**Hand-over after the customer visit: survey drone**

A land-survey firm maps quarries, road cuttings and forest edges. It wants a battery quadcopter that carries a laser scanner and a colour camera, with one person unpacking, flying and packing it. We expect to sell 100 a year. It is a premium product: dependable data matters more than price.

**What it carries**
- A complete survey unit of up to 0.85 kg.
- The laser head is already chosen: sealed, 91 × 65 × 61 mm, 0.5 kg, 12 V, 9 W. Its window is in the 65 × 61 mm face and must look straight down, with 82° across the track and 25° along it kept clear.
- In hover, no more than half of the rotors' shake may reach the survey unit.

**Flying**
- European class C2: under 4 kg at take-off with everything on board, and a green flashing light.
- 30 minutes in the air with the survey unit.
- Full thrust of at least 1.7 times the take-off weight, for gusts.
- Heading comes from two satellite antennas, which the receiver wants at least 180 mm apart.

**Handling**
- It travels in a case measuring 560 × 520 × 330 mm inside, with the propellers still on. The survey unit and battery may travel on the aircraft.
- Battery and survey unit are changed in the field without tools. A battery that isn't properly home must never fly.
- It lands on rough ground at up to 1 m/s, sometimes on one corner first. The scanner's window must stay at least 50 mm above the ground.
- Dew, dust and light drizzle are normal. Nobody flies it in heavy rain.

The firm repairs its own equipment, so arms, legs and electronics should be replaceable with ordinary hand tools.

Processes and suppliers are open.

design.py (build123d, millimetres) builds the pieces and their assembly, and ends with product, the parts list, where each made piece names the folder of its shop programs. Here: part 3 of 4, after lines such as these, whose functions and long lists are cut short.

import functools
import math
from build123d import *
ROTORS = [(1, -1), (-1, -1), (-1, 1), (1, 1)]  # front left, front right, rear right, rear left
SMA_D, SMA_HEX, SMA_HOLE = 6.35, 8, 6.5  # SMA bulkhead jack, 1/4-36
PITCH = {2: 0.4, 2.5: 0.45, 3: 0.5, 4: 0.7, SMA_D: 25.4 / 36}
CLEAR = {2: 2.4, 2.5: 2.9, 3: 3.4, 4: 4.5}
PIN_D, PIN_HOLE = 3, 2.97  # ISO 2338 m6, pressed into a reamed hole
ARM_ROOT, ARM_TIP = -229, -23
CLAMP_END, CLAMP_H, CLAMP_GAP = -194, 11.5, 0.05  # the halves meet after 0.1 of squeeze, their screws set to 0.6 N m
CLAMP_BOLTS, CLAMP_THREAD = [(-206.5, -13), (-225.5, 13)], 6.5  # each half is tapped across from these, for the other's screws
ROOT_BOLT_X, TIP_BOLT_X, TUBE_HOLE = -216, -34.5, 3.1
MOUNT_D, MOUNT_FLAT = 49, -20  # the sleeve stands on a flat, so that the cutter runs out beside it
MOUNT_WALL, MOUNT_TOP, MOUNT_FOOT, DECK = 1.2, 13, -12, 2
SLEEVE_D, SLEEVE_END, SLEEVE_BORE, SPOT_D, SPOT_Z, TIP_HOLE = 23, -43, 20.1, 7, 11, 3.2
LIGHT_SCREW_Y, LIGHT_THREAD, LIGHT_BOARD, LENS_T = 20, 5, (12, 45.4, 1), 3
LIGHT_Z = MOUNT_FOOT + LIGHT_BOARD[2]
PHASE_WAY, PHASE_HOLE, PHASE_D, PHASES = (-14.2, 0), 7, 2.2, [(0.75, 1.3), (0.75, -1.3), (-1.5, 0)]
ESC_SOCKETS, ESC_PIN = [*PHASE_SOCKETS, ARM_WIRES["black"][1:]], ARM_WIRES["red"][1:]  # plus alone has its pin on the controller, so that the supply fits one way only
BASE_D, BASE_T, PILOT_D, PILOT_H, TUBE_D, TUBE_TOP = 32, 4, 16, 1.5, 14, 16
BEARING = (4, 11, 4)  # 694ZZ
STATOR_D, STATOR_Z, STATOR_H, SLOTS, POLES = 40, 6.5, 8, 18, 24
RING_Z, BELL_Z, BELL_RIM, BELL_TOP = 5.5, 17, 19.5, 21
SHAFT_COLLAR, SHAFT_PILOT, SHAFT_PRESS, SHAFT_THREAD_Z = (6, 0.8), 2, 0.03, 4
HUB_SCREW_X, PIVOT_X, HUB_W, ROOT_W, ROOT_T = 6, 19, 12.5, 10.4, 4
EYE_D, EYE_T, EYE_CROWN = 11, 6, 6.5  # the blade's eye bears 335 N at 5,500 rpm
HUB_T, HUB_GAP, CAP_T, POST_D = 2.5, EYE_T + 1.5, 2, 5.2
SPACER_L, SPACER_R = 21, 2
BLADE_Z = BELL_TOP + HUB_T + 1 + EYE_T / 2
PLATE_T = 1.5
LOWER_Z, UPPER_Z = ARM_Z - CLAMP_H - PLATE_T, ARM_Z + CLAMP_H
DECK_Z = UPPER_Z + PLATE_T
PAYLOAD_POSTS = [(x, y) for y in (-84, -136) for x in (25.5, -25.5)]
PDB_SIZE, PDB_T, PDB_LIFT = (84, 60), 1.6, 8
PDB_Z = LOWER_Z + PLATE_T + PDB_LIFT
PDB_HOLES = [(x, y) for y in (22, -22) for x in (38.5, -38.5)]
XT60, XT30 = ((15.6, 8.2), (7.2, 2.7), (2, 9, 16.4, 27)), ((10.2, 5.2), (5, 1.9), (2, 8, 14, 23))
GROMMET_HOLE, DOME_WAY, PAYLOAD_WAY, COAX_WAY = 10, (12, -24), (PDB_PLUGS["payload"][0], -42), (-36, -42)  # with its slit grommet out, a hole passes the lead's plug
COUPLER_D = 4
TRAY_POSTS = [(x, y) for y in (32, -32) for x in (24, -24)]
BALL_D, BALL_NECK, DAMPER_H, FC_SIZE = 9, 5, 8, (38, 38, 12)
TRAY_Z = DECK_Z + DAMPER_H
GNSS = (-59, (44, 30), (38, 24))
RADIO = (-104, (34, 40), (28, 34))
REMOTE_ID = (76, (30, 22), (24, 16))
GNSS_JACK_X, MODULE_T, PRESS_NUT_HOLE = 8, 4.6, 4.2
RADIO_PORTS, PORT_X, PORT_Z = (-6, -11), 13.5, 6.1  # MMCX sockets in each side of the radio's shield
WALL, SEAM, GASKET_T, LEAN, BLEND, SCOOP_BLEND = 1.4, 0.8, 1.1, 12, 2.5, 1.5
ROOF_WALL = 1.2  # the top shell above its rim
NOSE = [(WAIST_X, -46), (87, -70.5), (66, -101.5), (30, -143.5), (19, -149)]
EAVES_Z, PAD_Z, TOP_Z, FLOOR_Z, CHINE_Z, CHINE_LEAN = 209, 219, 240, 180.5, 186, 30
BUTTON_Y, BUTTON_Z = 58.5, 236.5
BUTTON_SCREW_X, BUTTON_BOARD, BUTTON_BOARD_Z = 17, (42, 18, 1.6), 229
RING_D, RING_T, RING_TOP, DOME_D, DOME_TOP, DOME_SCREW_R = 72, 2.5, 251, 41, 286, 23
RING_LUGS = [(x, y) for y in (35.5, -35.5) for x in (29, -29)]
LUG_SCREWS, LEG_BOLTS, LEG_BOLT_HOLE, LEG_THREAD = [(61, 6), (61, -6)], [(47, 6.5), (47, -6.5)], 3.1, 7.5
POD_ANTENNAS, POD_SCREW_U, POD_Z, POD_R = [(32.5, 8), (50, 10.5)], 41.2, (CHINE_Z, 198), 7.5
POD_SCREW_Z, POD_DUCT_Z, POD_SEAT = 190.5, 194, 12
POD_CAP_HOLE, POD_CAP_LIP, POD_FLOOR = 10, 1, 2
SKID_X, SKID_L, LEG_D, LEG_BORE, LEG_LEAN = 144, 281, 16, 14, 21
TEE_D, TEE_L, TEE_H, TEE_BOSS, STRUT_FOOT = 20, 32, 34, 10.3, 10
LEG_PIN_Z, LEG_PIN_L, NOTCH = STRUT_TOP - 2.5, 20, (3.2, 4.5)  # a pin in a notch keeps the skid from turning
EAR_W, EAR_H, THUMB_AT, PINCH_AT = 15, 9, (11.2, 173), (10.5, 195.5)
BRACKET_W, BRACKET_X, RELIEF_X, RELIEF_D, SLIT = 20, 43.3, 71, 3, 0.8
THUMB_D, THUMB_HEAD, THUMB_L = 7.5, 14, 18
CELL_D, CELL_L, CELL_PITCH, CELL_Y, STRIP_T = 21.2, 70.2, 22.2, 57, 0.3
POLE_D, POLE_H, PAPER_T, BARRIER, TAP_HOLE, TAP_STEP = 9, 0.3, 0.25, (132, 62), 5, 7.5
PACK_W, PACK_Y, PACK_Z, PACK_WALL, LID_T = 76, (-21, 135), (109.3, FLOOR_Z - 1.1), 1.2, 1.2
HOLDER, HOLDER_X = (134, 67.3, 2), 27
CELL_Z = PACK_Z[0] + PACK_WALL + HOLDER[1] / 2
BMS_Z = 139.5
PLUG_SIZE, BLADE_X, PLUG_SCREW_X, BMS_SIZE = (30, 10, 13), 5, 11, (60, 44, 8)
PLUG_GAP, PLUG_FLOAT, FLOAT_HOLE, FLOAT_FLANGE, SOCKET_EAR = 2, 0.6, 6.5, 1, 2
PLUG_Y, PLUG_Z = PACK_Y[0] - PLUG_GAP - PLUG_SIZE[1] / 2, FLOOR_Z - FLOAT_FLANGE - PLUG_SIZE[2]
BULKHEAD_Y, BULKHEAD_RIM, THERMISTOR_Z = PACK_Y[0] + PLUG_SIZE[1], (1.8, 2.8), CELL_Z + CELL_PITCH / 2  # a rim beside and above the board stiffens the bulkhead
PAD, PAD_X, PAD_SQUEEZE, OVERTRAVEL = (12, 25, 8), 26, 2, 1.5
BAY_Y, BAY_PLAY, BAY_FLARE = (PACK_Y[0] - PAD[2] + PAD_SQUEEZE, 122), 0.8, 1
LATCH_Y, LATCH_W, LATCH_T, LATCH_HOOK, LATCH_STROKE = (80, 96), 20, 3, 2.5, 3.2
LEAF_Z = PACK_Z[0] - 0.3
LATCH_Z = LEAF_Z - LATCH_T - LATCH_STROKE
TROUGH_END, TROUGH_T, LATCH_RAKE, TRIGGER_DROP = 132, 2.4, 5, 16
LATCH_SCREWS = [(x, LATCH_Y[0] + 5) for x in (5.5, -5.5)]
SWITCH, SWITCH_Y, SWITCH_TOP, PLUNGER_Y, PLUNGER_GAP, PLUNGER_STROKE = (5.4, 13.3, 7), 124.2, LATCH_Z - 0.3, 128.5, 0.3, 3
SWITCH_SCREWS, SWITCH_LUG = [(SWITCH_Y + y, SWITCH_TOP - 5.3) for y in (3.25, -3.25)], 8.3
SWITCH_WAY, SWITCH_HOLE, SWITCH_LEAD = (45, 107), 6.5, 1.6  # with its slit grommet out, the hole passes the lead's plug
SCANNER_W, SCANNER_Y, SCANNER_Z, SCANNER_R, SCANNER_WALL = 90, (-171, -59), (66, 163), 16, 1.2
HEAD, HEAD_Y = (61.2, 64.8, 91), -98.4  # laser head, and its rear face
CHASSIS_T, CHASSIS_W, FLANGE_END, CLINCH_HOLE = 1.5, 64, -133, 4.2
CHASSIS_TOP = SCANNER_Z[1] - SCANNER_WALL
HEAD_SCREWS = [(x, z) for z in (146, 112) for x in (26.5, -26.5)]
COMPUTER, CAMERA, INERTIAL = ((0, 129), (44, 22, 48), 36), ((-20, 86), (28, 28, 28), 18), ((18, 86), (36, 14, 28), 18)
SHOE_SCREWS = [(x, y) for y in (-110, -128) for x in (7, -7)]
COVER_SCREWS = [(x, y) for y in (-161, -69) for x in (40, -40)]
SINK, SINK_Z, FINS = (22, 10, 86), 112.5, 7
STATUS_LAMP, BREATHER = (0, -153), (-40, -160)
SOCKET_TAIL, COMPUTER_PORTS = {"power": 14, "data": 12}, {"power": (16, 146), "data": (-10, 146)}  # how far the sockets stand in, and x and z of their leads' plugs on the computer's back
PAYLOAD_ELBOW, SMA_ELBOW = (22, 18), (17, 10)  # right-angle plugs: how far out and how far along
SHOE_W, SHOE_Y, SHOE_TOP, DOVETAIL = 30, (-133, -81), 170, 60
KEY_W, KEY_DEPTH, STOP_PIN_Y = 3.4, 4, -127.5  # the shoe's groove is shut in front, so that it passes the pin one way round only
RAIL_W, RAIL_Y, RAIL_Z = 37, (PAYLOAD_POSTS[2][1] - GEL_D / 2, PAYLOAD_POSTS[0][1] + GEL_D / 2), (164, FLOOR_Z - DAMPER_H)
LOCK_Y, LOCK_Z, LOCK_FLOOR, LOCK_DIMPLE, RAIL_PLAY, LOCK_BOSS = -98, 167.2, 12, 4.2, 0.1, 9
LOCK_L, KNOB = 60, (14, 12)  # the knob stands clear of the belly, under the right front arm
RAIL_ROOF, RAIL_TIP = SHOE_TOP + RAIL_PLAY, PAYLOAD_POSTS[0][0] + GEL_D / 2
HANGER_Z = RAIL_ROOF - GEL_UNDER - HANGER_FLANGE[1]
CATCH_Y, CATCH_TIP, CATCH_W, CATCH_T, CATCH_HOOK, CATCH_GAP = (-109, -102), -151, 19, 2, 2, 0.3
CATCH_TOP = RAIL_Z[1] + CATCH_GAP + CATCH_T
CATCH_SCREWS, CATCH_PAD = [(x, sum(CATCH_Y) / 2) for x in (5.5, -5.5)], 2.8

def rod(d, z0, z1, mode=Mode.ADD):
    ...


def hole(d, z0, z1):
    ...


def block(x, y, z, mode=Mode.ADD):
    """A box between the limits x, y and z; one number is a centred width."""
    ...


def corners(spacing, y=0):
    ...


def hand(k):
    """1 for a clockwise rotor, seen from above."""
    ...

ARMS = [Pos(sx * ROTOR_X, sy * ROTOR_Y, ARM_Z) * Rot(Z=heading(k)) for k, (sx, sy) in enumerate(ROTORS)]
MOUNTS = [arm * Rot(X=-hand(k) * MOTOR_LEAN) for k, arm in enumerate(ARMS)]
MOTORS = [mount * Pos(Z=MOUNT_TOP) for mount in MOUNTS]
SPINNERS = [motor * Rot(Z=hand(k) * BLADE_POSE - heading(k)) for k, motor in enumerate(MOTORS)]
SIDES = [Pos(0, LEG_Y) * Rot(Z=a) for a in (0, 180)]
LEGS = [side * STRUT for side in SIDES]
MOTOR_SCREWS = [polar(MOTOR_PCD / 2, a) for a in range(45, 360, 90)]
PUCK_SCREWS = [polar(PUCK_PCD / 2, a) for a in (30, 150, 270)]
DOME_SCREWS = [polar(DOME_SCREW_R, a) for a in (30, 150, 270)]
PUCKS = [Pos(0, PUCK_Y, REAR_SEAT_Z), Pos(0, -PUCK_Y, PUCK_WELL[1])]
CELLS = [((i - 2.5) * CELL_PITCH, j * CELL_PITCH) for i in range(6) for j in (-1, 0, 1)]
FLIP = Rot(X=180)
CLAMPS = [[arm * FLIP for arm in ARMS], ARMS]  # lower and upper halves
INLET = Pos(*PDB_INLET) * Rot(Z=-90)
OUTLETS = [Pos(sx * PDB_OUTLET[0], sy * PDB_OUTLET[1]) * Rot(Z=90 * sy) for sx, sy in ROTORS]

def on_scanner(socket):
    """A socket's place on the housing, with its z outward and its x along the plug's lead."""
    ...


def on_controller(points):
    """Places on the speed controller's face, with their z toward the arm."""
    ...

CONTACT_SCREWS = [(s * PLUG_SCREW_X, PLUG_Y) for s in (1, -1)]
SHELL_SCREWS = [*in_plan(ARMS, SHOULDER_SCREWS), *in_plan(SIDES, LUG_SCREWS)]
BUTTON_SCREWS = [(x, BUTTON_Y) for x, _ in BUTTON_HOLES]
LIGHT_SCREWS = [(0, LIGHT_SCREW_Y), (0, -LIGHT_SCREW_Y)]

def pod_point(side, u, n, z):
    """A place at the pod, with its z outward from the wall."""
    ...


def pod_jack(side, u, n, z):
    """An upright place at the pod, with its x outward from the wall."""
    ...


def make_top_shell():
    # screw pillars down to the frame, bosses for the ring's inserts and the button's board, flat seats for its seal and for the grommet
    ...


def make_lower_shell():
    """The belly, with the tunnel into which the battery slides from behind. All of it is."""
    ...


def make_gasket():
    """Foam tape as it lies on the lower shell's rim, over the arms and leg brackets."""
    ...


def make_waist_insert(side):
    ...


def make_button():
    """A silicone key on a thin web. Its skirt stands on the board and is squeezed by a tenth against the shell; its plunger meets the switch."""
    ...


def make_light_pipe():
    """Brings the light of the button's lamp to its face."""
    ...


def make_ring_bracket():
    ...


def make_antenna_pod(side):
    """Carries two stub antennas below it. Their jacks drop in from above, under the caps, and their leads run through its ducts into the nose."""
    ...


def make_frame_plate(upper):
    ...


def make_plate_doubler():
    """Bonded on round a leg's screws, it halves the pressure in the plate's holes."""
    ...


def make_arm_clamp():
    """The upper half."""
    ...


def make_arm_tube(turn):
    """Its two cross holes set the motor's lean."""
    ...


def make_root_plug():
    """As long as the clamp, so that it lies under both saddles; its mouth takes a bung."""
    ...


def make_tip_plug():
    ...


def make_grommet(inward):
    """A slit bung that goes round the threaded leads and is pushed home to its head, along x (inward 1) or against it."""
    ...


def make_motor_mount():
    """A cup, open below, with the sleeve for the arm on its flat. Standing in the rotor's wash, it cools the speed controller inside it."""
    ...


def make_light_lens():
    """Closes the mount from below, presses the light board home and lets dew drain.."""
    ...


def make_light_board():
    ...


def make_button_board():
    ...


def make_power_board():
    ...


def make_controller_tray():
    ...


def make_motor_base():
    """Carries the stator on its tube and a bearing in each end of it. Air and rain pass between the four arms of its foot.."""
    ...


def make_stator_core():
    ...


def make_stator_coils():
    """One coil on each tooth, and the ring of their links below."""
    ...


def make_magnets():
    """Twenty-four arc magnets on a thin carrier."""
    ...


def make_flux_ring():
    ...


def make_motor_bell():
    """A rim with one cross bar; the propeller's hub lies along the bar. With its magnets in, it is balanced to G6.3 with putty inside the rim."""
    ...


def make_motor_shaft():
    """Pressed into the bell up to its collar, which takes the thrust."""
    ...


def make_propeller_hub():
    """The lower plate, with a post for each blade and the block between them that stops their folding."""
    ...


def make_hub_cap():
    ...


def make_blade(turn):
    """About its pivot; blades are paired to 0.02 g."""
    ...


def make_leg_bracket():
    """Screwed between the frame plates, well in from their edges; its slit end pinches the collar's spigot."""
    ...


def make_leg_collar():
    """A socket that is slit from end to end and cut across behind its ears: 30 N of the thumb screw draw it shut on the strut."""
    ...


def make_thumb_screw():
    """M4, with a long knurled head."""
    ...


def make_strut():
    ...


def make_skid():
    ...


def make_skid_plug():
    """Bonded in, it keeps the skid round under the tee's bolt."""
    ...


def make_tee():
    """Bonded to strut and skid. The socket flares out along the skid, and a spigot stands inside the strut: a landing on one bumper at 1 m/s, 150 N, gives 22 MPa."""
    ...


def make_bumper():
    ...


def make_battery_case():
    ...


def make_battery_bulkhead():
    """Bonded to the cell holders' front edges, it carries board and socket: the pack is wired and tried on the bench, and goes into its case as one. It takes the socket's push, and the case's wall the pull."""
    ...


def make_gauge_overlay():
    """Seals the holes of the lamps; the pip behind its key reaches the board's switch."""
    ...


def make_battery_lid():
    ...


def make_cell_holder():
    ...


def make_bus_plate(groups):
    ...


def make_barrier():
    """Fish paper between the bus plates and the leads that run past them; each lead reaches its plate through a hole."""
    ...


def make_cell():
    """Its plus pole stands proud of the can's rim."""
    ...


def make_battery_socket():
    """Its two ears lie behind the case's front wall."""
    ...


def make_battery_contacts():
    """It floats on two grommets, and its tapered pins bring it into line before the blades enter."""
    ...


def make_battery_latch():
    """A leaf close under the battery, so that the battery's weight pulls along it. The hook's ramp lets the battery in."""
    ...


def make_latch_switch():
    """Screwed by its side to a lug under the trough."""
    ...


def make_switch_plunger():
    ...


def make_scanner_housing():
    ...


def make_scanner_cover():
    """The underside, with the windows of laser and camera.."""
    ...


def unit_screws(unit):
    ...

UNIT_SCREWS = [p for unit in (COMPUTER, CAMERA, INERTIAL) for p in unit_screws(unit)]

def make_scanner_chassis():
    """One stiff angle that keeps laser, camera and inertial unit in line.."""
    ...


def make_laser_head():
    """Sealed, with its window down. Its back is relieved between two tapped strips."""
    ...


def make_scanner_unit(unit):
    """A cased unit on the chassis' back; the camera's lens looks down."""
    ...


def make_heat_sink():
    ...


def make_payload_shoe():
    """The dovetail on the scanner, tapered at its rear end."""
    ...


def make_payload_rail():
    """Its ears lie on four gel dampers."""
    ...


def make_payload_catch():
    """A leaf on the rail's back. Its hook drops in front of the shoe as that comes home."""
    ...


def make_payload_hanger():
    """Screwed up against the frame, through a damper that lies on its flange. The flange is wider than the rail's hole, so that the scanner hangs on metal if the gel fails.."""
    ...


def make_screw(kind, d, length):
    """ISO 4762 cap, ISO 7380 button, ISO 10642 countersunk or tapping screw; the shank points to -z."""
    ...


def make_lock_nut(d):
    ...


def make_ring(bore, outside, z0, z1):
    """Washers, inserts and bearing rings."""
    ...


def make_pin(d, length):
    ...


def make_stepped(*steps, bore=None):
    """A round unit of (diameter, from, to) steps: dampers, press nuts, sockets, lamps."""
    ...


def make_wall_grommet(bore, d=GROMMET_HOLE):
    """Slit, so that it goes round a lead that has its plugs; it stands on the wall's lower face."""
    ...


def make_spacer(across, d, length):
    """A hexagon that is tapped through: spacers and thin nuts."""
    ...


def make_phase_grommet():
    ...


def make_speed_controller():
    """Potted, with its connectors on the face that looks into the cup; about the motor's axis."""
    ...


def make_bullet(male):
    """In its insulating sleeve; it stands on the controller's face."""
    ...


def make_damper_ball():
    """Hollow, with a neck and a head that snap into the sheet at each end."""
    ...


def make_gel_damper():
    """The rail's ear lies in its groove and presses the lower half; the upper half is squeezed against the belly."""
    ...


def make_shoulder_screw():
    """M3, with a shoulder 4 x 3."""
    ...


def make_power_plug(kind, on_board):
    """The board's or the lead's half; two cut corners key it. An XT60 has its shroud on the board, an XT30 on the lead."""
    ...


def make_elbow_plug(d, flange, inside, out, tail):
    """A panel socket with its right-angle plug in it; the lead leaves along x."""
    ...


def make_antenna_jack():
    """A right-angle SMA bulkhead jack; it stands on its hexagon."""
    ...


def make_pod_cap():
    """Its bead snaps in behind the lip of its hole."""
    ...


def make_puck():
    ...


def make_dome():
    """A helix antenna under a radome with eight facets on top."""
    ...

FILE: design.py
def make_module(size, spacing, jacks=(), ports=()):
    """A bought board on four feet, with its shield, and its antenna jacks on the front edge or its ports in the shield's sides."""
    with BuildPart() as module:
        with Locations(corners(spacing)):
            rod(4.6, 0, 3)
        block(*size, (3, MODULE_T))
        with Locations(corners(spacing)):
            hole(CLEAR[2.5], 0, MODULE_T)
        block(spacing[0] - 7, size[1] - 4, (MODULE_T, MODULE_T + 3))
        for x in jacks:
            with Locations(Pos(x, -size[1] / 2, 5) * Rot(X=90)):
                rod(6.4, -3, 6)
        for y in ports:
            with Locations(Pos(0, y, PORT_Z) * Rot(Y=90)):
                rod(2.6, -PORT_X, PORT_X)
    return module.part


def make_case(size, edge):
    """A plain cased unit that stands on z = 0."""
    with BuildPart() as case:
        block(size[0], size[1], (0, size[2]))
        chamfer(case.edges().group_by(Axis.Z)[-1], edge)
    return case.part


if __name__ == "__main__":
    button_screw = functools.cache(lambda d, length: make_screw("ISO7380", d, length))
    m3 = lambda length: button_screw(3, length)
    nut, tapping_screw, insert = make_lock_nut(3), make_screw("TAPPING", 2.2, 6.5), make_ring(3, 4, -4, 0)
    wide = BEARING[2]

    def each(piece, *levels):
        """A copy at every place; each level is a list of places within the level before."""
        places = [Pos()]
        for level in levels:
            places = [a * b for a in places for b in (level if isinstance(level, list) else [level])]
        return [place * piece for place in places]

    def at(points, z, turn=Pos()):
        return [Pos(x, y, z) * turn for x, y in points]

    CW, CCW = [0, 2], [1, 3]
    PIVOTS = [Rot(Z=a) * Pos(X=PIVOT_X) for a in (0, 180)]
    HUB_TOP, BACK, UPRIGHT = BELL_TOP + HUB_T + HUB_GAP + CAP_T, HEAD_Y + CHASSIS_T, Location(Plane.YZ)
    bus = lambda side, group: Pos(side * (CELL_L + STRIP_T) / 2 - STRIP_T / 2, CELL_Y + (group - 2.5) * CELL_PITCH, CELL_Z) * UPRIGHT
    module_feet = [p for (y, _, spacing), z in ((RADIO, LOWER_Z), (GNSS, UPPER_Z), (REMOTE_ID, UPPER_Z)) for p in at(corners(spacing, y), z)]
    on_board = Pos(Z=PDB_Z + PDB_T)
    jacks = [pod_jack(side, u, n, POD_Z[0]) for side in (1, -1) for u, n in POD_ANTENNAS]
    cells = [Pos(0, CELL_Y, CELL_Z) * UPRIGHT * Pos(*p) * Rot(X=180 * (1 - i // 3 % 2)) for i, p in enumerate(CELLS)]  # each group of three lies the other way round

    assembly = Compound(children=[
        Pos(Z=LOWER_Z) * make_frame_plate(False),  # Lower plate-1
        Pos(Z=UPPER_Z) * make_frame_plate(True),  # Upper plate-1
        *each(make_plate_doubler(), [Pos(Z=LOWER_Z - PLATE_T), Pos(Z=DECK_Z)], SIDES),  # Plate doubler
        *each(make_arm_clamp(), CLAMPS[0] + CLAMPS[1]),  # Arm clamp
        *each(m3(18), CLAMPS[0] + CLAMPS[1], at(CLAMP_BOLTS, CLAMP_H + PLATE_T)),  # Frame bolt

        *each(m3(28), ARMS, Pos(ROOT_BOLT_X, 0, CLAMP_H)),  # Root bolt
        *each(nut, ARMS, Pos(ROOT_BOLT_X, 0, -CLAMP_H) * FLIP),  # Frame nut
        *each(make_spacer(5, 3, 2 * CLAMP_H), at(PAYLOAD_POSTS, LOWER_Z + PLATE_T)),  # Frame spacer
        *each(m3(6), at(PAYLOAD_POSTS, DECK_Z)),  # Spacer screw
        *each(make_arm_tube(1), [ARMS[k] for k in CW]),  # Arm tube CW
        *each(make_arm_tube(-1), [ARMS[k] for k in CCW]),  # Arm tube CCW
        *each(make_root_plug(), ARMS, Pos(X=ROOT_BOLT_X)),  # Root plug
        *each(make_tip_plug(), MOUNTS, Pos(X=TIP_BOLT_X)),  # Tube plug
        *each(make_grommet(1), ARMS, Pos(X=ARM_ROOT)),  # Tube grommet
        *each(make_grommet(-1), MOUNTS, Pos(X=MOUNT_FLAT + MOUNT_WALL)),  # Mount grommet
        *each(make_motor_mount(), MOUNTS),  # Motor mount
        *each(m3(28), MOUNTS, Pos(TIP_BOLT_X, 0, SPOT_Z)),  # Mount bolt
        *each(nut, MOUNTS, Pos(TIP_BOLT_X, 0, -SPOT_Z) * FLIP),  # Mount nut
        *each(make_speed_controller(), MOUNTS),  # Speed controller
        *each(make_bullet(True), MOUNTS, on_controller(ESC_SOCKETS)),  # Bullet plug
        *each(make_bullet(False), MOUNTS, on_controller([ESC_PIN])),  # Bullet socket
        *each(make_phase_grommet(), MOTORS, Pos(*PHASE_WAY, -DECK)),  # Phase grommet
        *each(make_light_board(), MOUNTS, Pos(Z=LIGHT_Z) * Rot(Y=180)),  # Light board
        *each(make_light_lens(), MOUNTS, Pos(Z=MOUNT_FOOT)),  # Light lens
        *each(make_screw("ISO4762", 2, 8), MOUNTS, at(LIGHT_SCREWS, MOUNT_FOOT - LENS_T, FLIP)),  # Lens screw
        *each(make_motor_base(), MOTORS),  # Motor base
        *each(m3(6), MOTORS, at(MOTOR_SCREWS, -DECK, FLIP)),  # Motor screw
        *each(make_stator_core(), MOTORS),  # Stator core
        *each(make_stator_coils(), MOTORS),  # Stator coils
        *each(make_ring(6.4, BEARING[1], 0, wide), MOTORS, [Pos(Z=-PILOT_H), Pos(Z=TUBE_TOP - wide)]),  # Bearing outer ring
        *each(make_ring(BEARING[0], 6.2, 0, wide), SPINNERS, [Pos(Z=-PILOT_H), Pos(Z=TUBE_TOP - wide)]),  # Bearing inner ring
        *each(make_motor_bell(), SPINNERS),  # Motor bell
        *each(make_motor_shaft(), SPINNERS),  # Motor shaft
        *each(make_flux_ring(), SPINNERS),  # Flux ring
        *each(make_magnets(), SPINNERS),  # Magnet set
        *each(make_ring(4.1, 6, TUBE_TOP, BELL_Z), SPINNERS),  # Shaft shim
        *each(make_ring(2.7, 6, 0, 0.5), SPINNERS, Pos(Z=-PILOT_H - 0.5)),  # Shaft washer
        *each(button_screw(2.5, 5), SPINNERS, Pos(Z=-PILOT_H - 0.5) * FLIP),  # Shaft screw
        *each(make_propeller_hub(), SPINNERS, Pos(Z=BELL_TOP)),  # Propeller hub
        *each(make_hub_cap(), SPINNERS, Pos(Z=HUB_TOP - CAP_T)),  # Hub cap
        *each(make_screw("ISO4762", 3, 16), SPINNERS, at([(HUB_SCREW_X, 0), (-HUB_SCREW_X, 0)], HUB_TOP)),  # Hub screw
        *each(m3(8), SPINNERS, PIVOTS, Pos(Z=HUB_TOP)),  # Pivot screw
        *each(make_ring(5.3, 10, 0, 1), SPINNERS, PIVOTS, Pos(Z=BELL_TOP + HUB_T)),  # Blade washer
        *each(make_ring(5.3, 10, 0, 0.5), SPINNERS, PIVOTS, Pos(Z=BLADE_Z + EYE_T / 2)),  # Wave washer
        *each(make_blade(1), [SPINNERS[k] for k in CW], PIVOTS, Pos(Z=BLADE_Z)),  # Blade CW
        *each(make_blade(-1), [SPINNERS[k] for k in CCW], PIVOTS, Pos(Z=BLADE_Z)),  # Blade CCW
        *each(make_spacer(5, 3, PDB_LIFT), at(PDB_HOLES, LOWER_Z + PLATE_T)),  # Board standoff
        *each(m3(5), at(PDB_HOLES, LOWER_Z, FLIP)),  # Standoff screw
        Pos(Z=PDB_Z) * make_power_board(),  # Power board-1
        *each(m3(5), at(PDB_HOLES, PDB_Z + PDB_T)),  # Power board screw
        on_board * INLET * make_power_plug(XT60, True),  # Supply socket-1
        on_board * INLET * make_power_plug(XT60, False),  # Supply plug-1
        *each(make_power_plug(XT30, True), on_board, OUTLETS),  # Arm socket
        *each(make_power_plug(XT30, False), on_board, OUTLETS),  # Arm plug
        Pos(*COAX_WAY, UPPER_Z) * make_stepped((COUPLER_D, -7, 8.5), (COUPLER_D + 2, PLATE_T, PLATE_T + 1)),  # Coax coupler-1
        Pos(0, RADIO[0], LOWER_Z + PLATE_T) * make_module(*RADIO[1:], ports=RADIO_PORTS),  # Radio-1
        Pos(0, GNSS[0], DECK_Z) * make_module(*GNSS[1:], jacks=(GNSS_JACK_X, -GNSS_JACK_X)),  # Satellite receiver-1
        Pos(0, REMOTE_ID[0], DECK_Z) * make_module(*REMOTE_ID[1:]),  # Remote ID module-1
        *each(make_stepped((5.6, -1.5, 0), (PRESS_NUT_HOLE + 0.1, 0, 1.4), bore=(2.5, -1.5, 1.4)), module_feet),  # Module nut
        *each(button_screw(2.5, 8), module_feet, Pos(Z=PLATE_T + MODULE_T)),  # Module screw
        *each(make_damper_ball(), at(TRAY_POSTS, DECK_Z)),  # Tray damper
        Pos(Z=TRAY_Z) * make_controller_tray(),  # Controller tray-1
        Pos(Z=TRAY_Z + PLATE_T) * make_case(FC_SIZE, 2),  # Flight controller-1
        Pos() * make_top_shell(),  # Top shell-1
        Pos() * make_lower_shell(),  # Lower shell-1
        Pos() * make_gasket(),  # Shell gasket-1
        *each(make_wall_grommet(1.4), [Pos(*DOME_WAY, TOP_Z - WALL), Pos(*COAX_WAY, FLOOR_Z)]),  # Coax grommet
        Pos(*PAYLOAD_WAY, FLOOR_Z) * make_wall_grommet(3.2),  # Cable grommet-1
        *each(m3(12), at(SHELL_SCREWS, PAD_Z)),  # Top shell screw
        *each(m3(12), at(SHELL_SCREWS, FLOOR_Z, FLIP)),  # Lower shell screw
        Pos() * make_waist_insert(1),  # Waist insert left-1
        Pos() * make_waist_insert(-1),  # Waist insert right-1
        Pos(0, BUTTON_Y) * make_button(),  # Power button-1
        Pos(0, BUTTON_Y) * make_light_pipe(),  # Light pipe-1
        Pos(0, BUTTON_Y, BUTTON_BOARD_Z) * make_button_board(),  # Button board-1
        *each(tapping_screw, at(BUTTON_SCREWS, BUTTON_BOARD_Z, FLIP)),  # Button board screw
        *each(make_puck(), PUCKS),  # Antenna puck
        *each(button_screw(2.5, 6), PUCKS, at(PUCK_SCREWS, -ROOF_WALL, FLIP)),  # Puck screw
        Pos() * make_ring_bracket(),  # Ring bracket-1
        *each(insert, at(RING_LUGS, TOP_Z)),  # Ring insert
        *each(m3(6), at(RING_LUGS, TOP_Z + 2)),  # Ring screw
        Pos(Z=RING_TOP) * make_dome(),  # Dome antenna-1
        *each(tapping_screw, at(DOME_SCREWS, RING_TOP + 1)),  # Dome screw
        Pos() * make_antenna_pod(1),  # Antenna pod left-1
        Pos() * make_antenna_pod(-1),  # Antenna pod right-1
        *each(insert, [pod_point(s, POD_SCREW_U, 0, POD_SCREW_Z) for s in (1, -1)]),  # Pod insert
        *each(m3(16), [pod_point(s, POD_SCREW_U, POD_SEAT, POD_SCREW_Z) for s in (1, -1)]),  # Pod screw
        *each(make_antenna_jack(), jacks, Pos(Z=POD_FLOOR)),  # Antenna jack
        *each(make_spacer(SMA_HEX, SMA_D, 2), jacks, Pos(Z=-2)),  # Jack nut
        *each(make_stepped((9, -21.5, -2.5), bore=(SMA_D, POD_FLOOR - 11, 0)), jacks),  # Stub antenna
        *each(make_pod_cap(), jacks, Pos(Z=POD_Z[1] - POD_Z[0])),  # Pod cap
        *each(make_leg_bracket(), SIDES),  # Leg bracket
        *each(m3(10), [side * place for z, turn in ((LOWER_Z - PLATE_T, FLIP), (DECK_Z + PLATE_T, Pos())) for side in SIDES for place in at(LEG_BOLTS, z, turn)]),  # Bracket screw
        *each(make_screw("ISO4762", 4, 28), LEGS, Pos(PINCH_AT[0], BRACKET_W / 2, PINCH_AT[1]) * Rot(X=-90)),  # Pinch screw
        *each(make_lock_nut(4), LEGS, Pos(PINCH_AT[0], -BRACKET_W / 2, PINCH_AT[1]) * Rot(X=90)),  # Pinch nut
        *each(make_leg_collar(), LEGS),  # Leg collar
        *each(make_pin(PIN_D, LEG_PIN_L), LEGS, Pos(0, LEG_PIN_L / 2, LEG_PIN_Z) * Rot(X=90)),  # Leg pin
        *each(make_thumb_screw(), LEGS, Pos(THUMB_AT[0], EAR_W / 2, THUMB_AT[1]) * Rot(X=-90)),  # Thumb screw
        *each(make_strut(), LEGS),  # Strut
        *each(make_tee(), LEGS),  # Skid tee
        *each(make_skid(), LEGS),  # Skid
        *each(make_skid_plug(), LEGS),  # Skid plug
        *each(m3(28), LEGS, Pos(X=TEE_BOSS) * Rot(Y=90)),  # Tee bolt
        *each(nut, LEGS, Pos(X=-TEE_BOSS) * Rot(Y=-90)),  # Tee nut
        *each(make_bumper(), LEGS, [Rot(X=-90), Rot(X=90)], Pos(Z=SKID_L / 2)),  # Skid bumper
        Pos(0, PLUG_Y, PLUG_Z) * make_battery_contacts(),  # Battery contacts-1
        *each(make_stepped((FLOAT_HOLE + 2, -FLOAT_FLANGE, 0), (FLOAT_HOLE, 0, WALL), (FLOAT_HOLE + 2, WALL, WALL + 0.8), bore=(4, -2, 3)), at(CONTACT_SCREWS, FLOOR_Z)),  # Contact grommet
        *each(make_shoulder_screw(), at(CONTACT_SCREWS, FLOOR_Z - FLOAT_FLANGE)),  # Contact screw
        *each(make_case(PAD, 0.2), [Pos(s * PAD_X, BAY_Y[0], CELL_Z) * Rot(X=-90) for s in (1, -1)]),  # Battery pad
        Pos() * make_battery_latch(),  # Battery latch-1
        *each(insert, at(LATCH_SCREWS, LATCH_Z, FLIP)),  # Latch insert
        *each(m3(6), at(LATCH_SCREWS, LATCH_Z - TROUGH_T, FLIP)),  # Latch screw
        Pos() * make_latch_switch(),  # Latch switch-1
        Pos(0, PLUNGER_Y) * make_switch_plunger(),  # Switch plunger-1
        *each(make_screw("TAPPING", 2.2, 13), [Pos(-SWITCH[0] / 2, y, z) * Rot(Y=-90) for y, z in SWITCH_SCREWS]),  # Switch screw
        Pos(*SWITCH_WAY, FLOOR_Z) * make_wall_grommet(SWITCH_LEAD, SWITCH_HOLE),  # Switch grommet-1
        Pos() * make_battery_case(),  # Battery case-1
        Pos() * make_battery_lid(),  # Battery lid-1
        *each(make_cell_holder(), [Pos(s * HOLDER_X - HOLDER[2] / 2, CELL_Y, CELL_Z) * UPRIGHT for s in (1, -1)]),  # Cell holder
        *each(make_cell(), cells),  # Cell
        *each(make_ring(POLE_D + 1, CELL_D - 0.6, 0, PAPER_T), cells, Pos(Z=CELL_L / 2 - POLE_H)),  # Pole ring
        *each(make_bus_plate(2), [bus(1, 0.5), bus(1, 2.5), bus(1, 4.5), bus(-1, 1.5), bus(-1, 3.5)]),  # Bus plate
        *each(make_bus_plate(1), [bus(-1, 0), bus(-1, 5)]),  # End plate
        *each(make_barrier(), [Pos(s * (CELL_L / 2 + STRIP_T + PAPER_T / 2) - PAPER_T / 2, CELL_Y, CELL_Z) * UPRIGHT for s in (1, -1)]),  # Barrier sheet
        Pos() * make_battery_bulkhead(),  # Battery bulkhead-1
        Pos(0, BULKHEAD_Y, BMS_Z) * Rot(X=90) * make_case(BMS_SIZE, 0.5),  # Battery management board-1
        Pos(0, PACK_Y[0], BMS_Z) * Rot(X=-90) * make_gauge_overlay(),  # Gauge overlay-1
        Pos(0, PACK_Y[0], PLUG_Z) * make_battery_socket(),  # Battery socket-1
        *each(make_gel_damper(), at(PAYLOAD_POSTS, RAIL_ROOF)),  # Payload damper
        *each(make_payload_hanger(), at(PAYLOAD_POSTS, HANGER_Z)),  # Payload hanger
        Pos() * make_payload_rail(),  # Payload rail-1
        *each(make_screw("ISO10642", 3, 30), at(PAYLOAD_POSTS, HANGER_Z, FLIP)),  # Rail screw
        Pos(0, STOP_PIN_Y, RAIL_Z[1] - 6) * make_pin(PIN_D, 6),  # Stop pin-1
        Pos() * make_payload_catch(),  # Payload catch-1
        *each(make_screw("ISO4762", 2, 5), at(CATCH_SCREWS, RAIL_Z[1] + CATCH_PAD)),  # Catch screw
        Pos(-LOCK_FLOOR, LOCK_Y, LOCK_Z) * Rot(Y=-90) * make_stepped((4, 0, LOCK_L), (KNOB[0], LOCK_L, LOCK_L + KNOB[1])),  # Lock screw-1
        Pos() * make_payload_shoe(),  # Payload shoe-1
        *each(make_screw("ISO10642", 3, 12), at(SHOE_SCREWS, SHOE_TOP)),  # Shoe screw
        Pos() * make_scanner_housing(),  # Scanner housing-1
        Pos() * make_scanner_cover(),  # Scanner cover-1
        *each(tapping_screw, at(COVER_SCREWS, SCANNER_Z[0], FLIP)),  # Cover screw
        Pos() * make_scanner_chassis(),  # Scanner chassis-1
        *each(make_stepped((6.3, 0, 1.5), (CLINCH_HOLE, -0.9, 0), bore=(3, -1, 2)), at(SHOE_SCREWS, CHASSIS_TOP - CHASSIS_T, FLIP)),  # Chassis nut
        Pos() * make_laser_head(),  # Laser head-1
        *each(m3(6), [Pos(x, BACK, z) * Rot(X=-90) for x, z in HEAD_SCREWS]),  # Head screw
        Pos() * make_scanner_unit(COMPUTER),  # Logging computer-1
        Pos() * make_scanner_unit(CAMERA),  # Camera-1
        Pos() * make_scanner_unit(INERTIAL),  # Inertial unit-1
        *each(m3(6), [Pos(x, HEAD_Y, z) * Rot(X=90) for x, z in UNIT_SCREWS]),  # Unit screw
        Pos(0, HEAD_Y - HEAD[1], SINK_Z) * make_heat_sink(),  # Scanner heat sink-1
        Pos(*STATUS_LAMP, SCANNER_Z[1]) * make_stepped((4, 0, 0.6), (3, -2.5, 0)),  # Status lamp-1
        Pos(*BREATHER, SCANNER_Z[1]) * make_stepped((4, 0, 0.6), (3, -2.5, 0)),  # Breather plug-1
        on_scanner("power") * make_elbow_plug(9, 12, SOCKET_TAIL["power"], *PAYLOAD_ELBOW),  # Payload socket-1
        on_scanner("data") * make_stepped((16, 0, 3), (12, -SOCKET_TAIL["data"], 0)),  # Data socket-1
        on_scanner("antenna") * make_elbow_plug(SMA_D, 9, 3, *SMA_ELBOW),  # Antenna socket-1
    ])

    def made(material, finish, folder=None, **more):
        return {"folder": folder, "material": material, "finish": finish, **more}

    def unit(name, grams, finish="black plastic", material="ABS", threads=()):
        return {"bought": name, "finish": finish, "material": material, "grams": grams, **({"threads": list(threads)} if threads else {})}

    def thread(d, a, b, male=False):
        return {"male": male, "d": d, "pitch": PITCH[d], "from": list(a), "to": list(b)}

    def upright(d, points, z0, z1):
        return [thread(d, (*p, z0), (*p, z1)) for p in points]

    def along_y(points, y0, y1):
        return [thread(3, (x, y0, z), (x, y1, z)) for x, z in points]

    def black(size):
        return {"bought": size, "finish": "blackened steel"}

    AL, LAMINATE, CARBON = "aluminium 6061-T6", "phenolic laminate", "carbon fibre"
    ANODISED, ORANGE, WEAVE, NYLON = "#252527 anodised", "#f2603a paint", "#323233 plastic", "#202022 plastic"
    STATOR, BALL_BEARING = "wound stator 40 x 8, 18 slots, 380 rpm/V, 25 V 16 A", "ball bearing 694ZZ 4x11x4"
    MICROSWITCH = "sealed long-stroke microswitch 13.3 x 5.4 x 7 on leads, IP67, normally closed, opens at 0.5 of its 3 of stroke, 30 V 0.1 A"
    pieces = {
        "Top shell": made("PA12", ORANGE), "Lower shell": made("PA12", ORANGE),
        "Waist insert left": made("PA12", "#58585a paint"), "Waist insert right": made("PA12", "#58585a paint"),
        "Power button": made("silicone", "#262628 rubber"), "Ring bracket": made("PA12", NYLON),
        "Antenna pod left": made("PA12", NYLON), "Antenna pod right": made("PA12", NYLON),
        "Lower plate": made(LAMINATE, WEAVE), "Upper plate": made(LAMINATE, WEAVE), "Plate doubler": made(LAMINATE, WEAVE), "Controller tray": made(LAMINATE, WEAVE),
        "Arm clamp": made(AL, ANODISED), "Arm tube CW": made(LAMINATE, WEAVE), "Arm tube CCW": made(LAMINATE, WEAVE),
        "Tube plug": made("PA12", "white plastic"), "Root plug": made("PA12", "white plastic"),
        "Motor mount": made(AL, ANODISED), "Light lens": made("PC", "clear"), "Light board": made("FR4", "white plastic"),
        "Motor base": made(AL, ANODISED), "Motor bell": made(AL, "#38383a anodised"), "Flux ring": made("mild steel S235", "#38383a paint"),
        "Motor shaft": made("stainless steel 420", "stainless steel", threads=[thread(2.5, (0, 0, -PILOT_H), (0, 0, SHAFT_THREAD_Z))]),
        "Propeller hub": made(AL, ANODISED), "Hub cap": made(AL, ANODISED),
        "Blade CW": made("PA6-GF30", "#454547 plastic"), "Blade CCW": made("PA6-GF30", "#454547 plastic"),
        "Power board": made("FR4", "green plastic"), "Button board": made("FR4", "green plastic"),
        "Leg bracket": made(AL, ANODISED), "Leg collar": made(AL, ANODISED, threads=[thread(4, (THUMB_AT[0], -SLIT / 2, THUMB_AT[1]), (THUMB_AT[0], -EAR_W / 2, THUMB_AT[1]))]),
        "Thumb screw": made("stainless steel 303", "blackened steel", threads=[thread(4, (0, 0, -2), (0, 0, -THUMB_L), True)]),
        "Strut": made(CARBON, WEAVE), "Skid": made(CARBON, WEAVE), "Skid plug": made("PA12", "white plastic"), "Skid tee": made("PA12", NYLON), "Skid bumper": made("rubber EPDM", "#2e2e2e rubber"),
        "Battery case": made("PA12", NYLON), "Battery lid": made("PA12", NYLON), "Cell holder": made("ABS", "white plastic"), "Battery latch": made("PA12", NYLON),
        "Battery bulkhead": made("PA12", "white plastic"),
        "Bus plate": made("copper", "copper"), "End plate": made("copper", "copper"), "Barrier sheet": made("card", "#4a6a58 plastic"),
        "Payload rail": made(AL, ANODISED, threads=[thread(4, (-RAIL_TIP, LOCK_Y, LOCK_Z), (-SHOE_W / 2, LOCK_Y, LOCK_Z))]), "Payload shoe": made(AL, ANODISED),
        "Payload catch": made("PA12", NYLON), "Payload hanger": made(AL, ANODISED),
        "Scanner housing": made("PA12", ORANGE), "Scanner cover": made("PA12", NYLON), "Scanner chassis": made("aluminium 5052-H32", "aluminium"),

        # A stator is one bought unit, drawn as core and coils; a bearing is one, drawn as its two rings
        "Stator core": unit(STATOR, 29, "dark grey paint", "electrical steel M270-35A"), "Stator coils": unit(STATOR, 16, "#d9a21b paint", "copper"),
        "Magnet set": unit("set of 24 arc magnets N45SH on a carrier, 43.4 x 8", 9, "nickel", "steel"),
        "Bearing outer ring": unit(BALL_BEARING, 1.3, "steel", "bearing steel 100Cr6"), "Bearing inner ring": unit(BALL_BEARING, 0.4, "steel", "bearing steel 100Cr6"),
        "Shaft shim": unit("shim washer 4 x 6 x 1", 0.1, "stainless steel", "stainless steel 304"),
        "Speed controller": unit("potted brushless speed controller 6S 25 V 40 A with a switched 5 V light output, all leads plugged", 9),
        "Bullet plug": unit("2 mm bullet plug 25 A, sleeved", 0.3, "black rubber", "brass"), "Bullet socket": unit("2 mm bullet socket 25 A, sleeved", 0.3, "red rubber", "brass"),
        "Flight controller": unit("flight controller 5 V 2 W with two inertial sensors, barometer, compass and CAN port", 30),
        "Satellite receiver": unit("dual-antenna RTK receiver board 5 V 1 W", 15, "#24342a plastic", "FR4"),
        "Radio": unit("control and video radio board 5 V 3 W, four antenna ports", 20, "#24342a plastic", "FR4"),
        "Remote ID module": unit("remote identification board 5 V 0.3 W", 5, "#24342a plastic", "FR4"),
        "Antenna puck": unit("helix satellite antenna 46 x 26, SMA, with a seal in its foot", 18, "#2a2a2c plastic", "ASA", upright(2.5, PUCK_SCREWS, 0, 6)),
        "Dome antenna": unit("multi-band helix satellite antenna 41 x 35", 22, "#1c1c1e plastic", "PC"),
        "Stub antenna": unit("stub antenna 2.4 GHz, SMA, 9 x 19", 2.5, threads=upright(SMA_D, [(0, 0)], -2.5, POD_FLOOR - 11)),
        "Antenna jack": unit("right-angle SMA bulkhead jack on 1.13 coaxial lead", 2, "brass", "brass", [thread(SMA_D, (0, 0, 0), (0, 0, -11), True)]),
        "Jack nut": unit("SMA panel nut 1/4-36", 0.4, "brass", "brass", upright(SMA_D, [(0, 0)], 0, 2)), "Pod cap": unit("blanking grommet for a 10 hole, 13 head", 0.4, "#262628 rubber", "rubber EPDM"),
        "Coax coupler": unit("MMCX bulkhead adapter with its two plugs", 1.5, "brass", "brass"),
        "Supply socket": unit("XT60PW-M board socket, 2 poles 60 A", 4, "yellow plastic", "PA6-GF30"), "Supply plug": unit("XT60-F lead plug, 2 poles 60 A", 4, "yellow plastic", "PA6-GF30"),
        "Arm socket": unit("XT30PW-F board socket, 2 poles 30 A", 1.2, "yellow plastic", "PA6-GF30"), "Arm plug": unit("XT30U-M lead plug, 2 poles 30 A", 1, "yellow plastic", "PA6-GF30"),
        "Pole ring": unit("self-adhesive fish-paper ring for a 21700 cell", 0.06, "#4a6a58 plastic", "card"),
        "Cell": unit("lithium-ion cell 21700, 3.6 V 4000 mAh 35 A", 66, "#5aa0c8 plastic", "steel"),
        "Battery management board": unit("6S 80 A protection and balancing board with thermistor, fuse, CAN port, and gauge with four lamps and key", 24, "#24342a plastic", "FR4"),
        "Gauge overlay": unit("self-adhesive overlay 30 x 12 with four windows and an embossed key", 0.2, "#58585a plastic", "PET"),
        "Latch switch": unit(MICROSWITCH, 0.9, material="PBT-GF30"), "Switch plunger": unit(MICROSWITCH, 0.05, "white plastic", "acetal (POM)"),
        "Battery socket": unit("blade connector socket with guide holes, 2 poles 80 A and 2 for data", 5, material="PA6-GF30"),
        "Battery contacts": unit("blade connector plug with guide pins, 2 poles 80 A and 2 for data", 8, material="PA6-GF30", threads=upright(3, [(PLUG_SCREW_X, 0), (-PLUG_SCREW_X, 0)], PLUG_SIZE[2], PLUG_SIZE[2] - 6)),
        "Laser head": unit("laser scanner head 91 x 61 x 65, 12 V 9 W, 230 m, sealed", 498, "#3a3a3c paint", "aluminium", along_y(HEAD_SCREWS, HEAD_Y, HEAD_Y - 6)),
        "Logging computer": unit("logging computer with 256 GB store and USB 3, 12 V 4 W", 45, "#3a3a3c paint", "aluminium", along_y(unit_screws(COMPUTER), BACK, BACK + 6)),
        "Camera": unit("8 MP colour camera with lens, 5 V 1 W", 25, threads=along_y(unit_screws(CAMERA), BACK, BACK + 6)),
        "Inertial unit": unit("inertial and satellite navigation unit, 5 V 1 W", 25, "#8a1c1c paint", "aluminium", along_y(unit_screws(INERTIAL), BACK, BACK + 6)),
        "Scanner heat sink": unit("extruded heat sink 22 x 86 x 10 with thermal tape", 26, ANODISED, "aluminium 6063-T6"),

        "Light pipe": unit("rectangular light pipe 1.6 x 7", 0.1, "clear", "PC"),
        "Status lamp": unit("panel LED 3 mm red 5 V with resistor", 0.2, "#8a1010 plastic", "PC"), "Breather plug": unit("membrane vent 3 mm", 0.1),
        "Payload socket": unit("push-pull panel socket with elbow plug, 6 poles 3 A", 16, "nickel", "brass"), "Antenna socket": unit("SMA bulkhead jack with right-angle plug", 6, "brass", "brass"),
        "Data socket": unit("sealed USB-C panel socket with cap", 4),
        "Lock screw": unit("knurled knob screw M4 x 60, knob 14 x 12, with a nylon patch", 7, NYLON, "stainless steel 303", [thread(4, (0, 0, 0), (0, 0, LOCK_L), True)]),
        # On its dampers the flight controller's tray swings at 33 Hz and the scanner at 35 Hz, half of the rotors' 66 turns a second in hover
        "Tray damper": unit("hollow silicone damper ball 9 x 8 for 5 holes, 0.4 N/mm", 0.35, "#3c78c8 rubber", "silicone"),
        "Payload damper": unit("silicone gel grommet 13 x 15 for a 9 hole, 10 N/mm", 1.3, "black rubber", "silicone"),
        "Board standoff": unit("hexagon spacer M3 x 8, aluminium", 0.3, "aluminium", "aluminium", upright(3, [(0, 0)], 0, PDB_LIFT)),
        "Contact screw": unit("low-head shoulder screw M3, shoulder 4 x 3", 1, "stainless steel", "stainless steel 303", [thread(3, (0, 0, 0), (0, 0, -4), True)]),
        "Frame spacer": unit("hexagon spacer M3 x 23, aluminium", 1, "aluminium", "aluminium", [thread(3, (0, 0, 0), (0, 0, 2 * CLAMP_H))]),
        # The nut's knurl, 4.7 across, cuts into the plate, and its screw pulls it on to its flange; the shank is drawn plain
        "Module nut": unit("knurled broaching nut M2.5 for laminate, 4.2 hole", 0.3, "steel", "steel", [thread(2.5, (0, 0, 1.4), (0, 0, -1.5))]),
        **{name: unit("slit sealing insert for a 15 bore, three holes, with a head", 0.8, "black rubber", "rubber EPDM") for name in ("Tube grommet", "Mount grommet")},
        "Phase grommet": unit("slit three-lead sealing grommet for a 7 hole", 0.15, "black rubber", "rubber EPDM"),
        "Switch grommet": unit("slit grommet for a 6.5 hole and a 1.6 lead", 0.2, "black rubber", "rubber EPDM"),
        "Contact grommet": unit("grommet for a 6.5 hole, 4 inside", 0.1, "black rubber", "rubber EPDM"),
        "Battery pad": unit("self-adhesive EPDM foam pad 12 x 25 x 8", 0.4, "black rubber", "foam"),
        "Coax grommet": unit("slit grommet for a 10 hole and a 1.4 lead", 0.4, "black rubber", "rubber EPDM"),
        "Cable grommet": unit("slit grommet for a 10 hole and a 3.2 lead", 0.4, "black rubber", "rubber EPDM"),
        "Shell gasket": unit("self-adhesive EPDM foam tape 1.3 x 1.1", 0.3, "black rubber", "foam"),

        # Every screw that goes into metal and has no lock nut is set with thread locker, but for those that are turned by hand
        "Frame bolt": black("ISO7380 M3x18"), "Mount bolt": {"bought": "ISO7380 M3x28", "finish": "stainless steel"}, "Pod screw": black("ISO7380 M3x16"),
        "Hub screw": black("ISO4762 M3x16"), "Pinch screw": black("ISO4762 M4x28"), "Pinch nut": black("ISO10511 M4"), "Rail screw": black("ISO10642 M3x30"),
        "Lens screw": black("ISO4762 M2x8"), "Catch screw": black("ISO4762 M2x5"), "Shoe screw": black("ISO10642 M3x12"), "Puck screw": black("ISO7380 M2.5x6"),
        **{name: black("ISO7380 M3x28") for name in ("Root bolt", "Tee bolt")},
        **{name: black("ISO7380 M3x12") for name in ("Top shell screw", "Lower shell screw")},
        "Pivot screw": black("ISO7380 M3x8"), "Bracket screw": black("ISO7380 M3x10"),
        **{name: black("ISO7380 M3x6") for name in ("Spacer screw", "Motor screw", "Ring screw", "Latch screw", "Head screw", "Unit screw")},
        **{name: black("ISO7380 M3x5") for name in ("Standoff screw", "Power board screw")},
        "Shaft screw": black("ISO7380 M2.5x5"), "Module screw": black("ISO7380 M2.5x8"),
        **{name: {"bought": "ISO10511 M3"} for name in ("Frame nut", "Mount nut", "Tee nut")},
        **{name: {"bought": "TAPPING 2.2x6.5"} for name in ("Button board screw", "Dome screw", "Cover screw")},
        "Switch screw": {"bought": "TAPPING 2.2x13"},
        **{name: {"bought": "INSERT M3x4"} for name in ("Ring insert", "Pod insert", "Latch insert")},
        "Shaft washer": {"bought": "ISO7089 M2.5"}, "Blade washer": {"bought": "NYLON M5", "finish": "black plastic"},
        "Wave washer": unit("light wave spring washer 5.3 x 10 x 0.15, 1.2 high when free, 20 N at 0.5", 0.1, "stainless steel", "stainless spring steel 301"),
        "Leg pin": {"bought": "ISO2338 3x20"}, "Stop pin": {"bought": "ISO2338 3x6"}, "Chassis nut": {"bought": "CLINCH M3"},
    }
    for name, piece in pieces.items():
        if "folder" in piece:
            piece["folder"] = name.lower().replace(" ", "_")

    def of(name, k=0, count=1):
        """The copies of the k-th set of count."""
        return [f"{name}-{k * count + i + 1}" for i in range(count)]

    def one(name, k=0):
        return f"{name}-{k + 1}"

    def point(frame, *p):
        return [round(v, 3) for v in (frame * Pos(*p)).position]

    def way(frame, *v):
        return [round(a - b, 6) for a, b in zip((frame * Pos(*v)).position, frame.position)]

    def put(copies, direction=None, travel=30):
        copies = [copies] if isinstance(copies, str) else copies
        return {"put": copies, **({"from": list(direction), "travel": travel} if direction else {})}

    def group(name, *steps):
        return {"group": name, "steps": list(steps)}

    UP, DOWN, AFT, FORE, LEFT, RIGHT = (0, 0, 1), (0, 0, -1), (0, 1, 0), (0, -1, 0), (1, 0, 0), (-1, 0, 0)
    NAMES = ["front left", "front right", "rear right", "rear left"]
    blade = lambda k, i: one("Blade CW" if k in CW else "Blade CCW", k // 2 * 2 + i)
    tube = lambda k: one("Arm tube CW" if k in CW else "Arm tube CCW", k // 2)

    # ---- What moves
    FOLD = math.degrees(math.atan2(HUB_W / 2 - SPACER_R, SPACER_L / 2 - SPACER_R - PIVOT_X) - math.asin((ROOT_W / 2 + SPACER_R) / math.hypot(HUB_W / 2 - SPACER_R, SPACER_L / 2 - SPACER_R - PIVOT_X)))
    bodies = {"frame": ["Lower plate-1"],
              "battery": ["Battery case-1", "Battery lid-1", "Battery socket-1", "Battery management board-1", "Battery bulkhead-1", "Gauge overlay-1", *of("Cell holder", 0, 2), *of("Cell", 0, 18), *of("Pole ring", 0, 18),
                          *of("Bus plate", 0, 5), *of("End plate", 0, 2), *of("Barrier sheet", 0, 2)],
              "scanner": [*map(one, ("Payload shoe", "Scanner housing", "Scanner cover", "Scanner chassis", "Laser head", "Logging computer", "Camera", "Inertial unit", "Scanner heat sink",
                                     "Status lamp", "Breather plug", "Payload socket", "Data socket", "Antenna socket")),
                          *[c for n in ("Shoe screw", "Cover screw", "Chassis nut", "Head screw") for c in of(n, 0, 4)], *of("Unit screw", 0, 6)],
              "scanner lock": ["Lock screw-1"], "plunger": ["Switch plunger-1"]}
    joints, stops, drives = [], [], []
    for k, name in enumerate(NAMES):
        rotor = f"rotor {name}"
        bodies[rotor] = [*[one(n, k) for n in ("Motor bell", "Motor shaft", "Flux ring", "Magnet set", "Shaft shim", "Shaft washer", "Shaft screw", "Propeller hub", "Hub cap")],
                         *[c for n in ("Bearing inner ring", "Hub screw", "Pivot screw", "Blade washer", "Wave washer") for c in of(n, k, 2)]]
        joints.append({"name": rotor, "type": "hinge", "on": "frame", "moves": rotor, "at": point(MOTORS[k], 0, 0, STATOR_Z), "axis": way(MOTORS[k], 0, 0, -hand(k))})
        # Direct drive, 0.025 N m an ampere: 10 A for good, 16 A at the peak. 9.5 N of thrust for 0.19 N m at 3,950 rpm in hover, 18.5 N for 0.37 at 5,500.
        # The torque goes from the bell to the hub through two screws off the axis, so no thread is turned by it.
        drives.append({"joint": rotor, "by": [one("Stator core", k), one("Magnet set", k)], "rated": 0.25, "peak": 0.4, "speed": 33000, "brake": False})
        for i, pivot in enumerate(PIVOTS):
            fold = f"blade {name} {i + 1}"
            bodies[fold] = [blade(k, i)]
            joints.append({"name": fold, "type": "hinge", "on": rotor, "moves": fold, "at": point(SPINNERS[k] * pivot, 0, 0, BLADE_Z), "axis": way(MOTORS[k], *UP),
                           "range": [-round(FOLD, 1), round(FOLD, 1)], "holds_by": [one("Wave washer", 2 * k + i), blade(k, i)]})
            stops += [{"joint": fold, "at": s * round(FOLD, 1), "between": [blade(k, i), one("Propeller hub", k)]} for s in (1, -1)]
    joints.append({"name": "battery", "type": "slide", "on": "frame", "moves": "battery", "at": [0, CELL_Y, CELL_Z], "axis": AFT, "range": [-OVERTRAVEL, 150], "comes_out": True,
                   "after": {"latch": 5}, "holds_by": ["Battery latch-1", "Battery case-1"]})
    joints.append({"name": "plunger", "type": "slide", "on": "frame", "moves": "plunger", "at": [0, PLUNGER_Y, SWITCH_TOP], "axis": DOWN, "range": [0, PLUNGER_STROKE]})
    followers = [{"joint": "plunger", "between": ["Switch plunger-1", "latch"], "toward": -1}]
    root = LATCH_Y[1] + 1
    stroke = round(math.degrees(math.atan2(LATCH_STROKE, TROUGH_END - root)), 1)
    latch = {"name": "latch", "of": "Battery latch-1", "box": [[-LATCH_W, root, LATCH_Z - TRIGGER_DROP - 5], [LATCH_W, PACK_Y[1] + 15, PACK_Z[0] + 5]],
             "at": [0, root, LEAF_Z - LATCH_T / 2], "axis": RIGHT, "range": [0, stroke]}
    catch_root, catch_z = CATCH_Y[0] - 1, CATCH_TOP - CATCH_T / 2
    reach = catch_root - NOSE[-1][1] - (CHINE_Z - FLOOR_Z) * math.tan(math.radians(CHINE_LEAN))  # to the belly's edge, which stops it
    lift = round(math.degrees(math.atan2(FLOOR_Z - catch_z, reach) - math.asin(CATCH_T / 2 / math.hypot(FLOOR_Z - catch_z, reach))), 1)
    catch = {"name": "catch", "of": "Payload catch-1", "box": [[-CATCH_W, CATCH_TIP - 1, LOCK_Z], [CATCH_W, catch_root, FLOOR_Z]], "at": [0, catch_root, catch_z], "axis": RIGHT, "range": [0, lift]}
    # The scanner's two leads are unplugged, its lock screw is backed four turns out of the dimple, the catch is lifted, and it slides off to the front.
    joints += [{"name": "scanner lock", "type": "screw", "on": "frame", "moves": "scanner lock", "at": [-RAIL_W / 2, LOCK_Y, LOCK_Z], "axis": RIGHT, "pitch": PITCH[4], "range": [0, 29 * 360],
                "comes_out": True},
               {"name": "scanner", "type": "slide", "on": "frame", "moves": "scanner", "at": [0, LOCK_Y, LOCK_Z], "axis": FORE, "range": [0, 72], "comes_out": True,
                "after": {"scanner lock": 4 * 360, "catch": 7}, "holds_by": ["Lock screw-1", "Payload shoe-1"]}]
    stops += [{"joint": joint, "at": place, "between": pair} for joint, place, *pair in (
        ("battery", -OVERTRAVEL, "Battery case-1", "Lower shell-1"), ("latch", stroke, "latch", "Lower shell-1"), ("catch", lift, "catch", "Lower shell-1"),
        ("scanner", 0, "Payload shoe-1", "Stop pin-1"), ("scanner lock", 0, "Lock screw-1", "Payload shoe-1"))]

    # ---- What is pressed, bonded, welded or clamped
    # The shaft shim is picked from a set, so that the bearings have no end play; it is drawn at its nominal size
    joins = []
    for k in range(4):
        joins += [[c, one("Motor base", k), "press"] for c in of("Bearing outer ring", k, 2)]
        joins += [[c, one("Motor shaft", k), "press"] for c in of("Bearing inner ring", k, 2)]
        joins += [[one(name, k), tube(k), "glue"] for name in ("Root plug", "Tube plug", "Motor mount")]
        joins += [[one("Tube grommet", k), one("Root plug", k), "press"], [one("Mount grommet", k), one("Motor mount", k), "press"]]
        joins += [[c, one("Speed controller", k), "press"] for c in (*of("Bullet plug", k, 4), one("Bullet socket", k))]
        joins += [[one("Stator core", k), one("Motor base", k), "glue"], [one("Magnet set", k), one("Flux ring", k), "glue"], [one("Flux ring", k), one("Motor bell", k), "glue"],
                  [one("Motor shaft", k), one("Motor bell", k), "press"],
                  [one("Speed controller", k), one("Motor mount", k), "glue"], [one("Phase grommet", k), one("Motor mount", k), "snap"], [one("Ring insert", k), "Top shell-1", "press"],
                  [one("Arm socket", k), "Power board-1", "solder"], [one("Arm plug", k), one("Arm socket", k), "press"],
                  [one("Tray damper", k), "Upper plate-1", "snap"], [one("Tray damper", k), "Controller tray-1", "snap"],
                  [one("Payload damper", k), "Payload rail-1", "snap"], [one("Payload hanger", k), one("Payload damper", k), "press"],
                  [one("Pod cap", k), "Antenna pod left-1" if k < 2 else "Antenna pod right-1", "snap"], [one("Skid bumper", k), one("Skid", k // 2), "press"],
                  [one("Chassis nut", k), "Scanner chassis-1", "press"]]
    for k in range(2):
        joins += [[one("Leg collar", k), one("Leg bracket", k), "clamp"], [one("Strut", k), one("Leg collar", k), "clamp"], [one("Strut", k), one("Skid tee", k), "glue"], [one("Skid plug", k), one("Skid", k), "glue"],
                  [one("Skid", k), one("Skid tee", k), "glue"], ["Battery bulkhead-1", one("Cell holder", k), "glue"],
                  [one("Pod insert", k), "Lower shell-1", "press"], [one("Latch insert", k), "Battery latch-1", "press"], [one("Leg pin", k), one("Leg collar", k), "press"], [one("Cell holder", k), "Battery case-1", "glue"],
                  [one("Contact grommet", k), "Lower shell-1", "snap"], [one("Battery pad", k), "Lower shell-1", "glue"], [one("Barrier sheet", k), one("Bus plate", 3 * k), "glue"]]
    for i, cell in enumerate(of("Cell", 0, 18)):  # the plates are laser-welded to the cells' poles
        column = i // 3
        joins += [[one("Pole ring", i), cell, "glue"], [cell, "Cell holder-1", "glue"], [cell, "Cell holder-2", "glue"], [cell, one("Bus plate", column // 2), "weld"],
                  [cell, one("End plate", column // 5) if column in (0, 5) else one("Bus plate", 3 + (column - 1) // 2), "weld"]]
    joins += [[f"{a}-1", f"{b}-1", "glue"] for a, b in (
        ("Flight controller", "Controller tray"), ("Shell gasket", "Lower shell"), ("Waist insert left", "Top shell"), ("Waist insert right", "Top shell"), ("Battery lid", "Battery case"),
        ("Battery socket", "Battery bulkhead"), ("Battery management board", "Battery bulkhead"), ("Gauge overlay", "Battery case"), ("Battery socket", "Battery case"),
        ("Scanner heat sink", "Laser head"), ("Payload socket", "Scanner housing"), ("Antenna socket", "Scanner housing"),
        ("Data socket", "Scanner housing"), ("Coax coupler", "Upper plate"))]
    joins += [["Supply socket-1", "Power board-1", "solder"], ["Supply plug-1", "Supply socket-1", "press"]]
    joins += [["Stop pin-1", "Payload rail-1", "press"], ["Light pipe-1", "Power button-1", "press"], ["Status lamp-1", "Scanner housing-1", "glue"], ["Breather plug-1", "Scanner housing-1", "glue"]]
    joins += [[one("Module nut", i), "Lower plate-1" if i < 4 else "Upper plate-1", "press"] for i in range(12)]
    joins += [[one("Plate doubler", i), "Lower plate-1" if i < 2 else "Upper plate-1", "glue"] for i in range(4)]
    joins += [["Coax grommet-1", "Top shell-1", "snap"], ["Coax grommet-2", "Lower shell-1", "snap"], ["Cable grommet-1", "Lower shell-1", "snap"], ["Switch grommet-1", "Lower shell-1", "snap"]]

    # ---- Order of assembly
    def arm_steps(k):
        up, down, out, inward = way(MOTORS[k], *UP), way(MOTORS[k], *DOWN), way(ARMS[k], *LEFT), way(ARMS[k], *RIGHT)
        from_cup = lambda copies, stroke: {"put": copies, "path": [[stroke * v for v in out], [30 * v for v in down]]}
        bearing = lambda i: [one("Bearing outer ring", 2 * k + i), one("Bearing inner ring", 2 * k + i)]
        return [group(f"bell {k + 1}", put(one("Motor bell", k)), put(one("Motor shaft", k), up), put(one("Flux ring", k), down), put(one("Magnet set", k), down), put(one("Shaft shim", k), down)),
                group(f"motor {k + 1}", put(one("Motor base", k)), put(bearing(1), up), put([one("Stator core", k), one("Stator coils", k)], up),
                      # the shaft is pressed into the upper bearing while a tube, through the empty lower seat, backs its inner ring
                      put(f"@bell {k + 1}", up),
                      # a flat ram pushes both rings of the lower bearing at once; the base is screwed to the nest by its foot, and the shaft's top stands on a stop
                      put(bearing(0), down), put(one("Shaft washer", k), down), put(one("Shaft screw", k), down)),
                group(f"tube {k + 1}", put(tube(k)), put(one("Root plug", k), inward, 40), put(one("Tube plug", k), out)),
                group(f"arm {k + 1}", put(one("Motor mount", k)), put(one("Phase grommet", k), up, 10), put(f"@motor {k + 1}", up), put(of("Motor screw", k, 4), down, 40),
                      put(one("Speed controller", k), down), put(f"@tube {k + 1}", inward), put(one("Mount bolt", k), up, 35), put(one("Mount nut", k), down),
                      # the finished harness is drawn through from the root on a wire, small plugs first and one at a time; then the bungs go round it, and all leads are plugged in
                      from_cup([one("Mount grommet", k)], 5), put(one("Tube grommet", k), inward, 10),
                      from_cup(of("Bullet plug", k, 4)[:3], -9), from_cup([of("Bullet plug", k, 4)[3], one("Bullet socket", k)], -5),
                      put(one("Light board", k), down), put(one("Light lens", k), down), put(of("Lens screw", k, 2), down),
                      put(one("Arm clamp", k), DOWN), put(one("Arm clamp", 4 + k), UP), put(one("Root bolt", k), UP, 35), put(one("Frame nut", k), DOWN)),
                put(f"@arm {k + 1}", UP), put(of("Frame bolt", k, 2), DOWN),
                {"put": [one("Arm plug", k)], "path": [[0, 8 * ROTORS[k][1], 0], [0, 0, 30]]}]

    def propeller_steps(k):
        up = way(MOTORS[k], *UP)
        return [group(f"propeller {k + 1}", put(one("Propeller hub", k)), put(of("Blade washer", k, 2), up), put([blade(k, 0), blade(k, 1)], up), put(of("Wave washer", k, 2), up),
                      put(one("Hub cap", k), up), put(of("Pivot screw", k, 2), up)),
                put(f"@propeller {k + 1}", up), put(of("Hub screw", k, 2), up)]
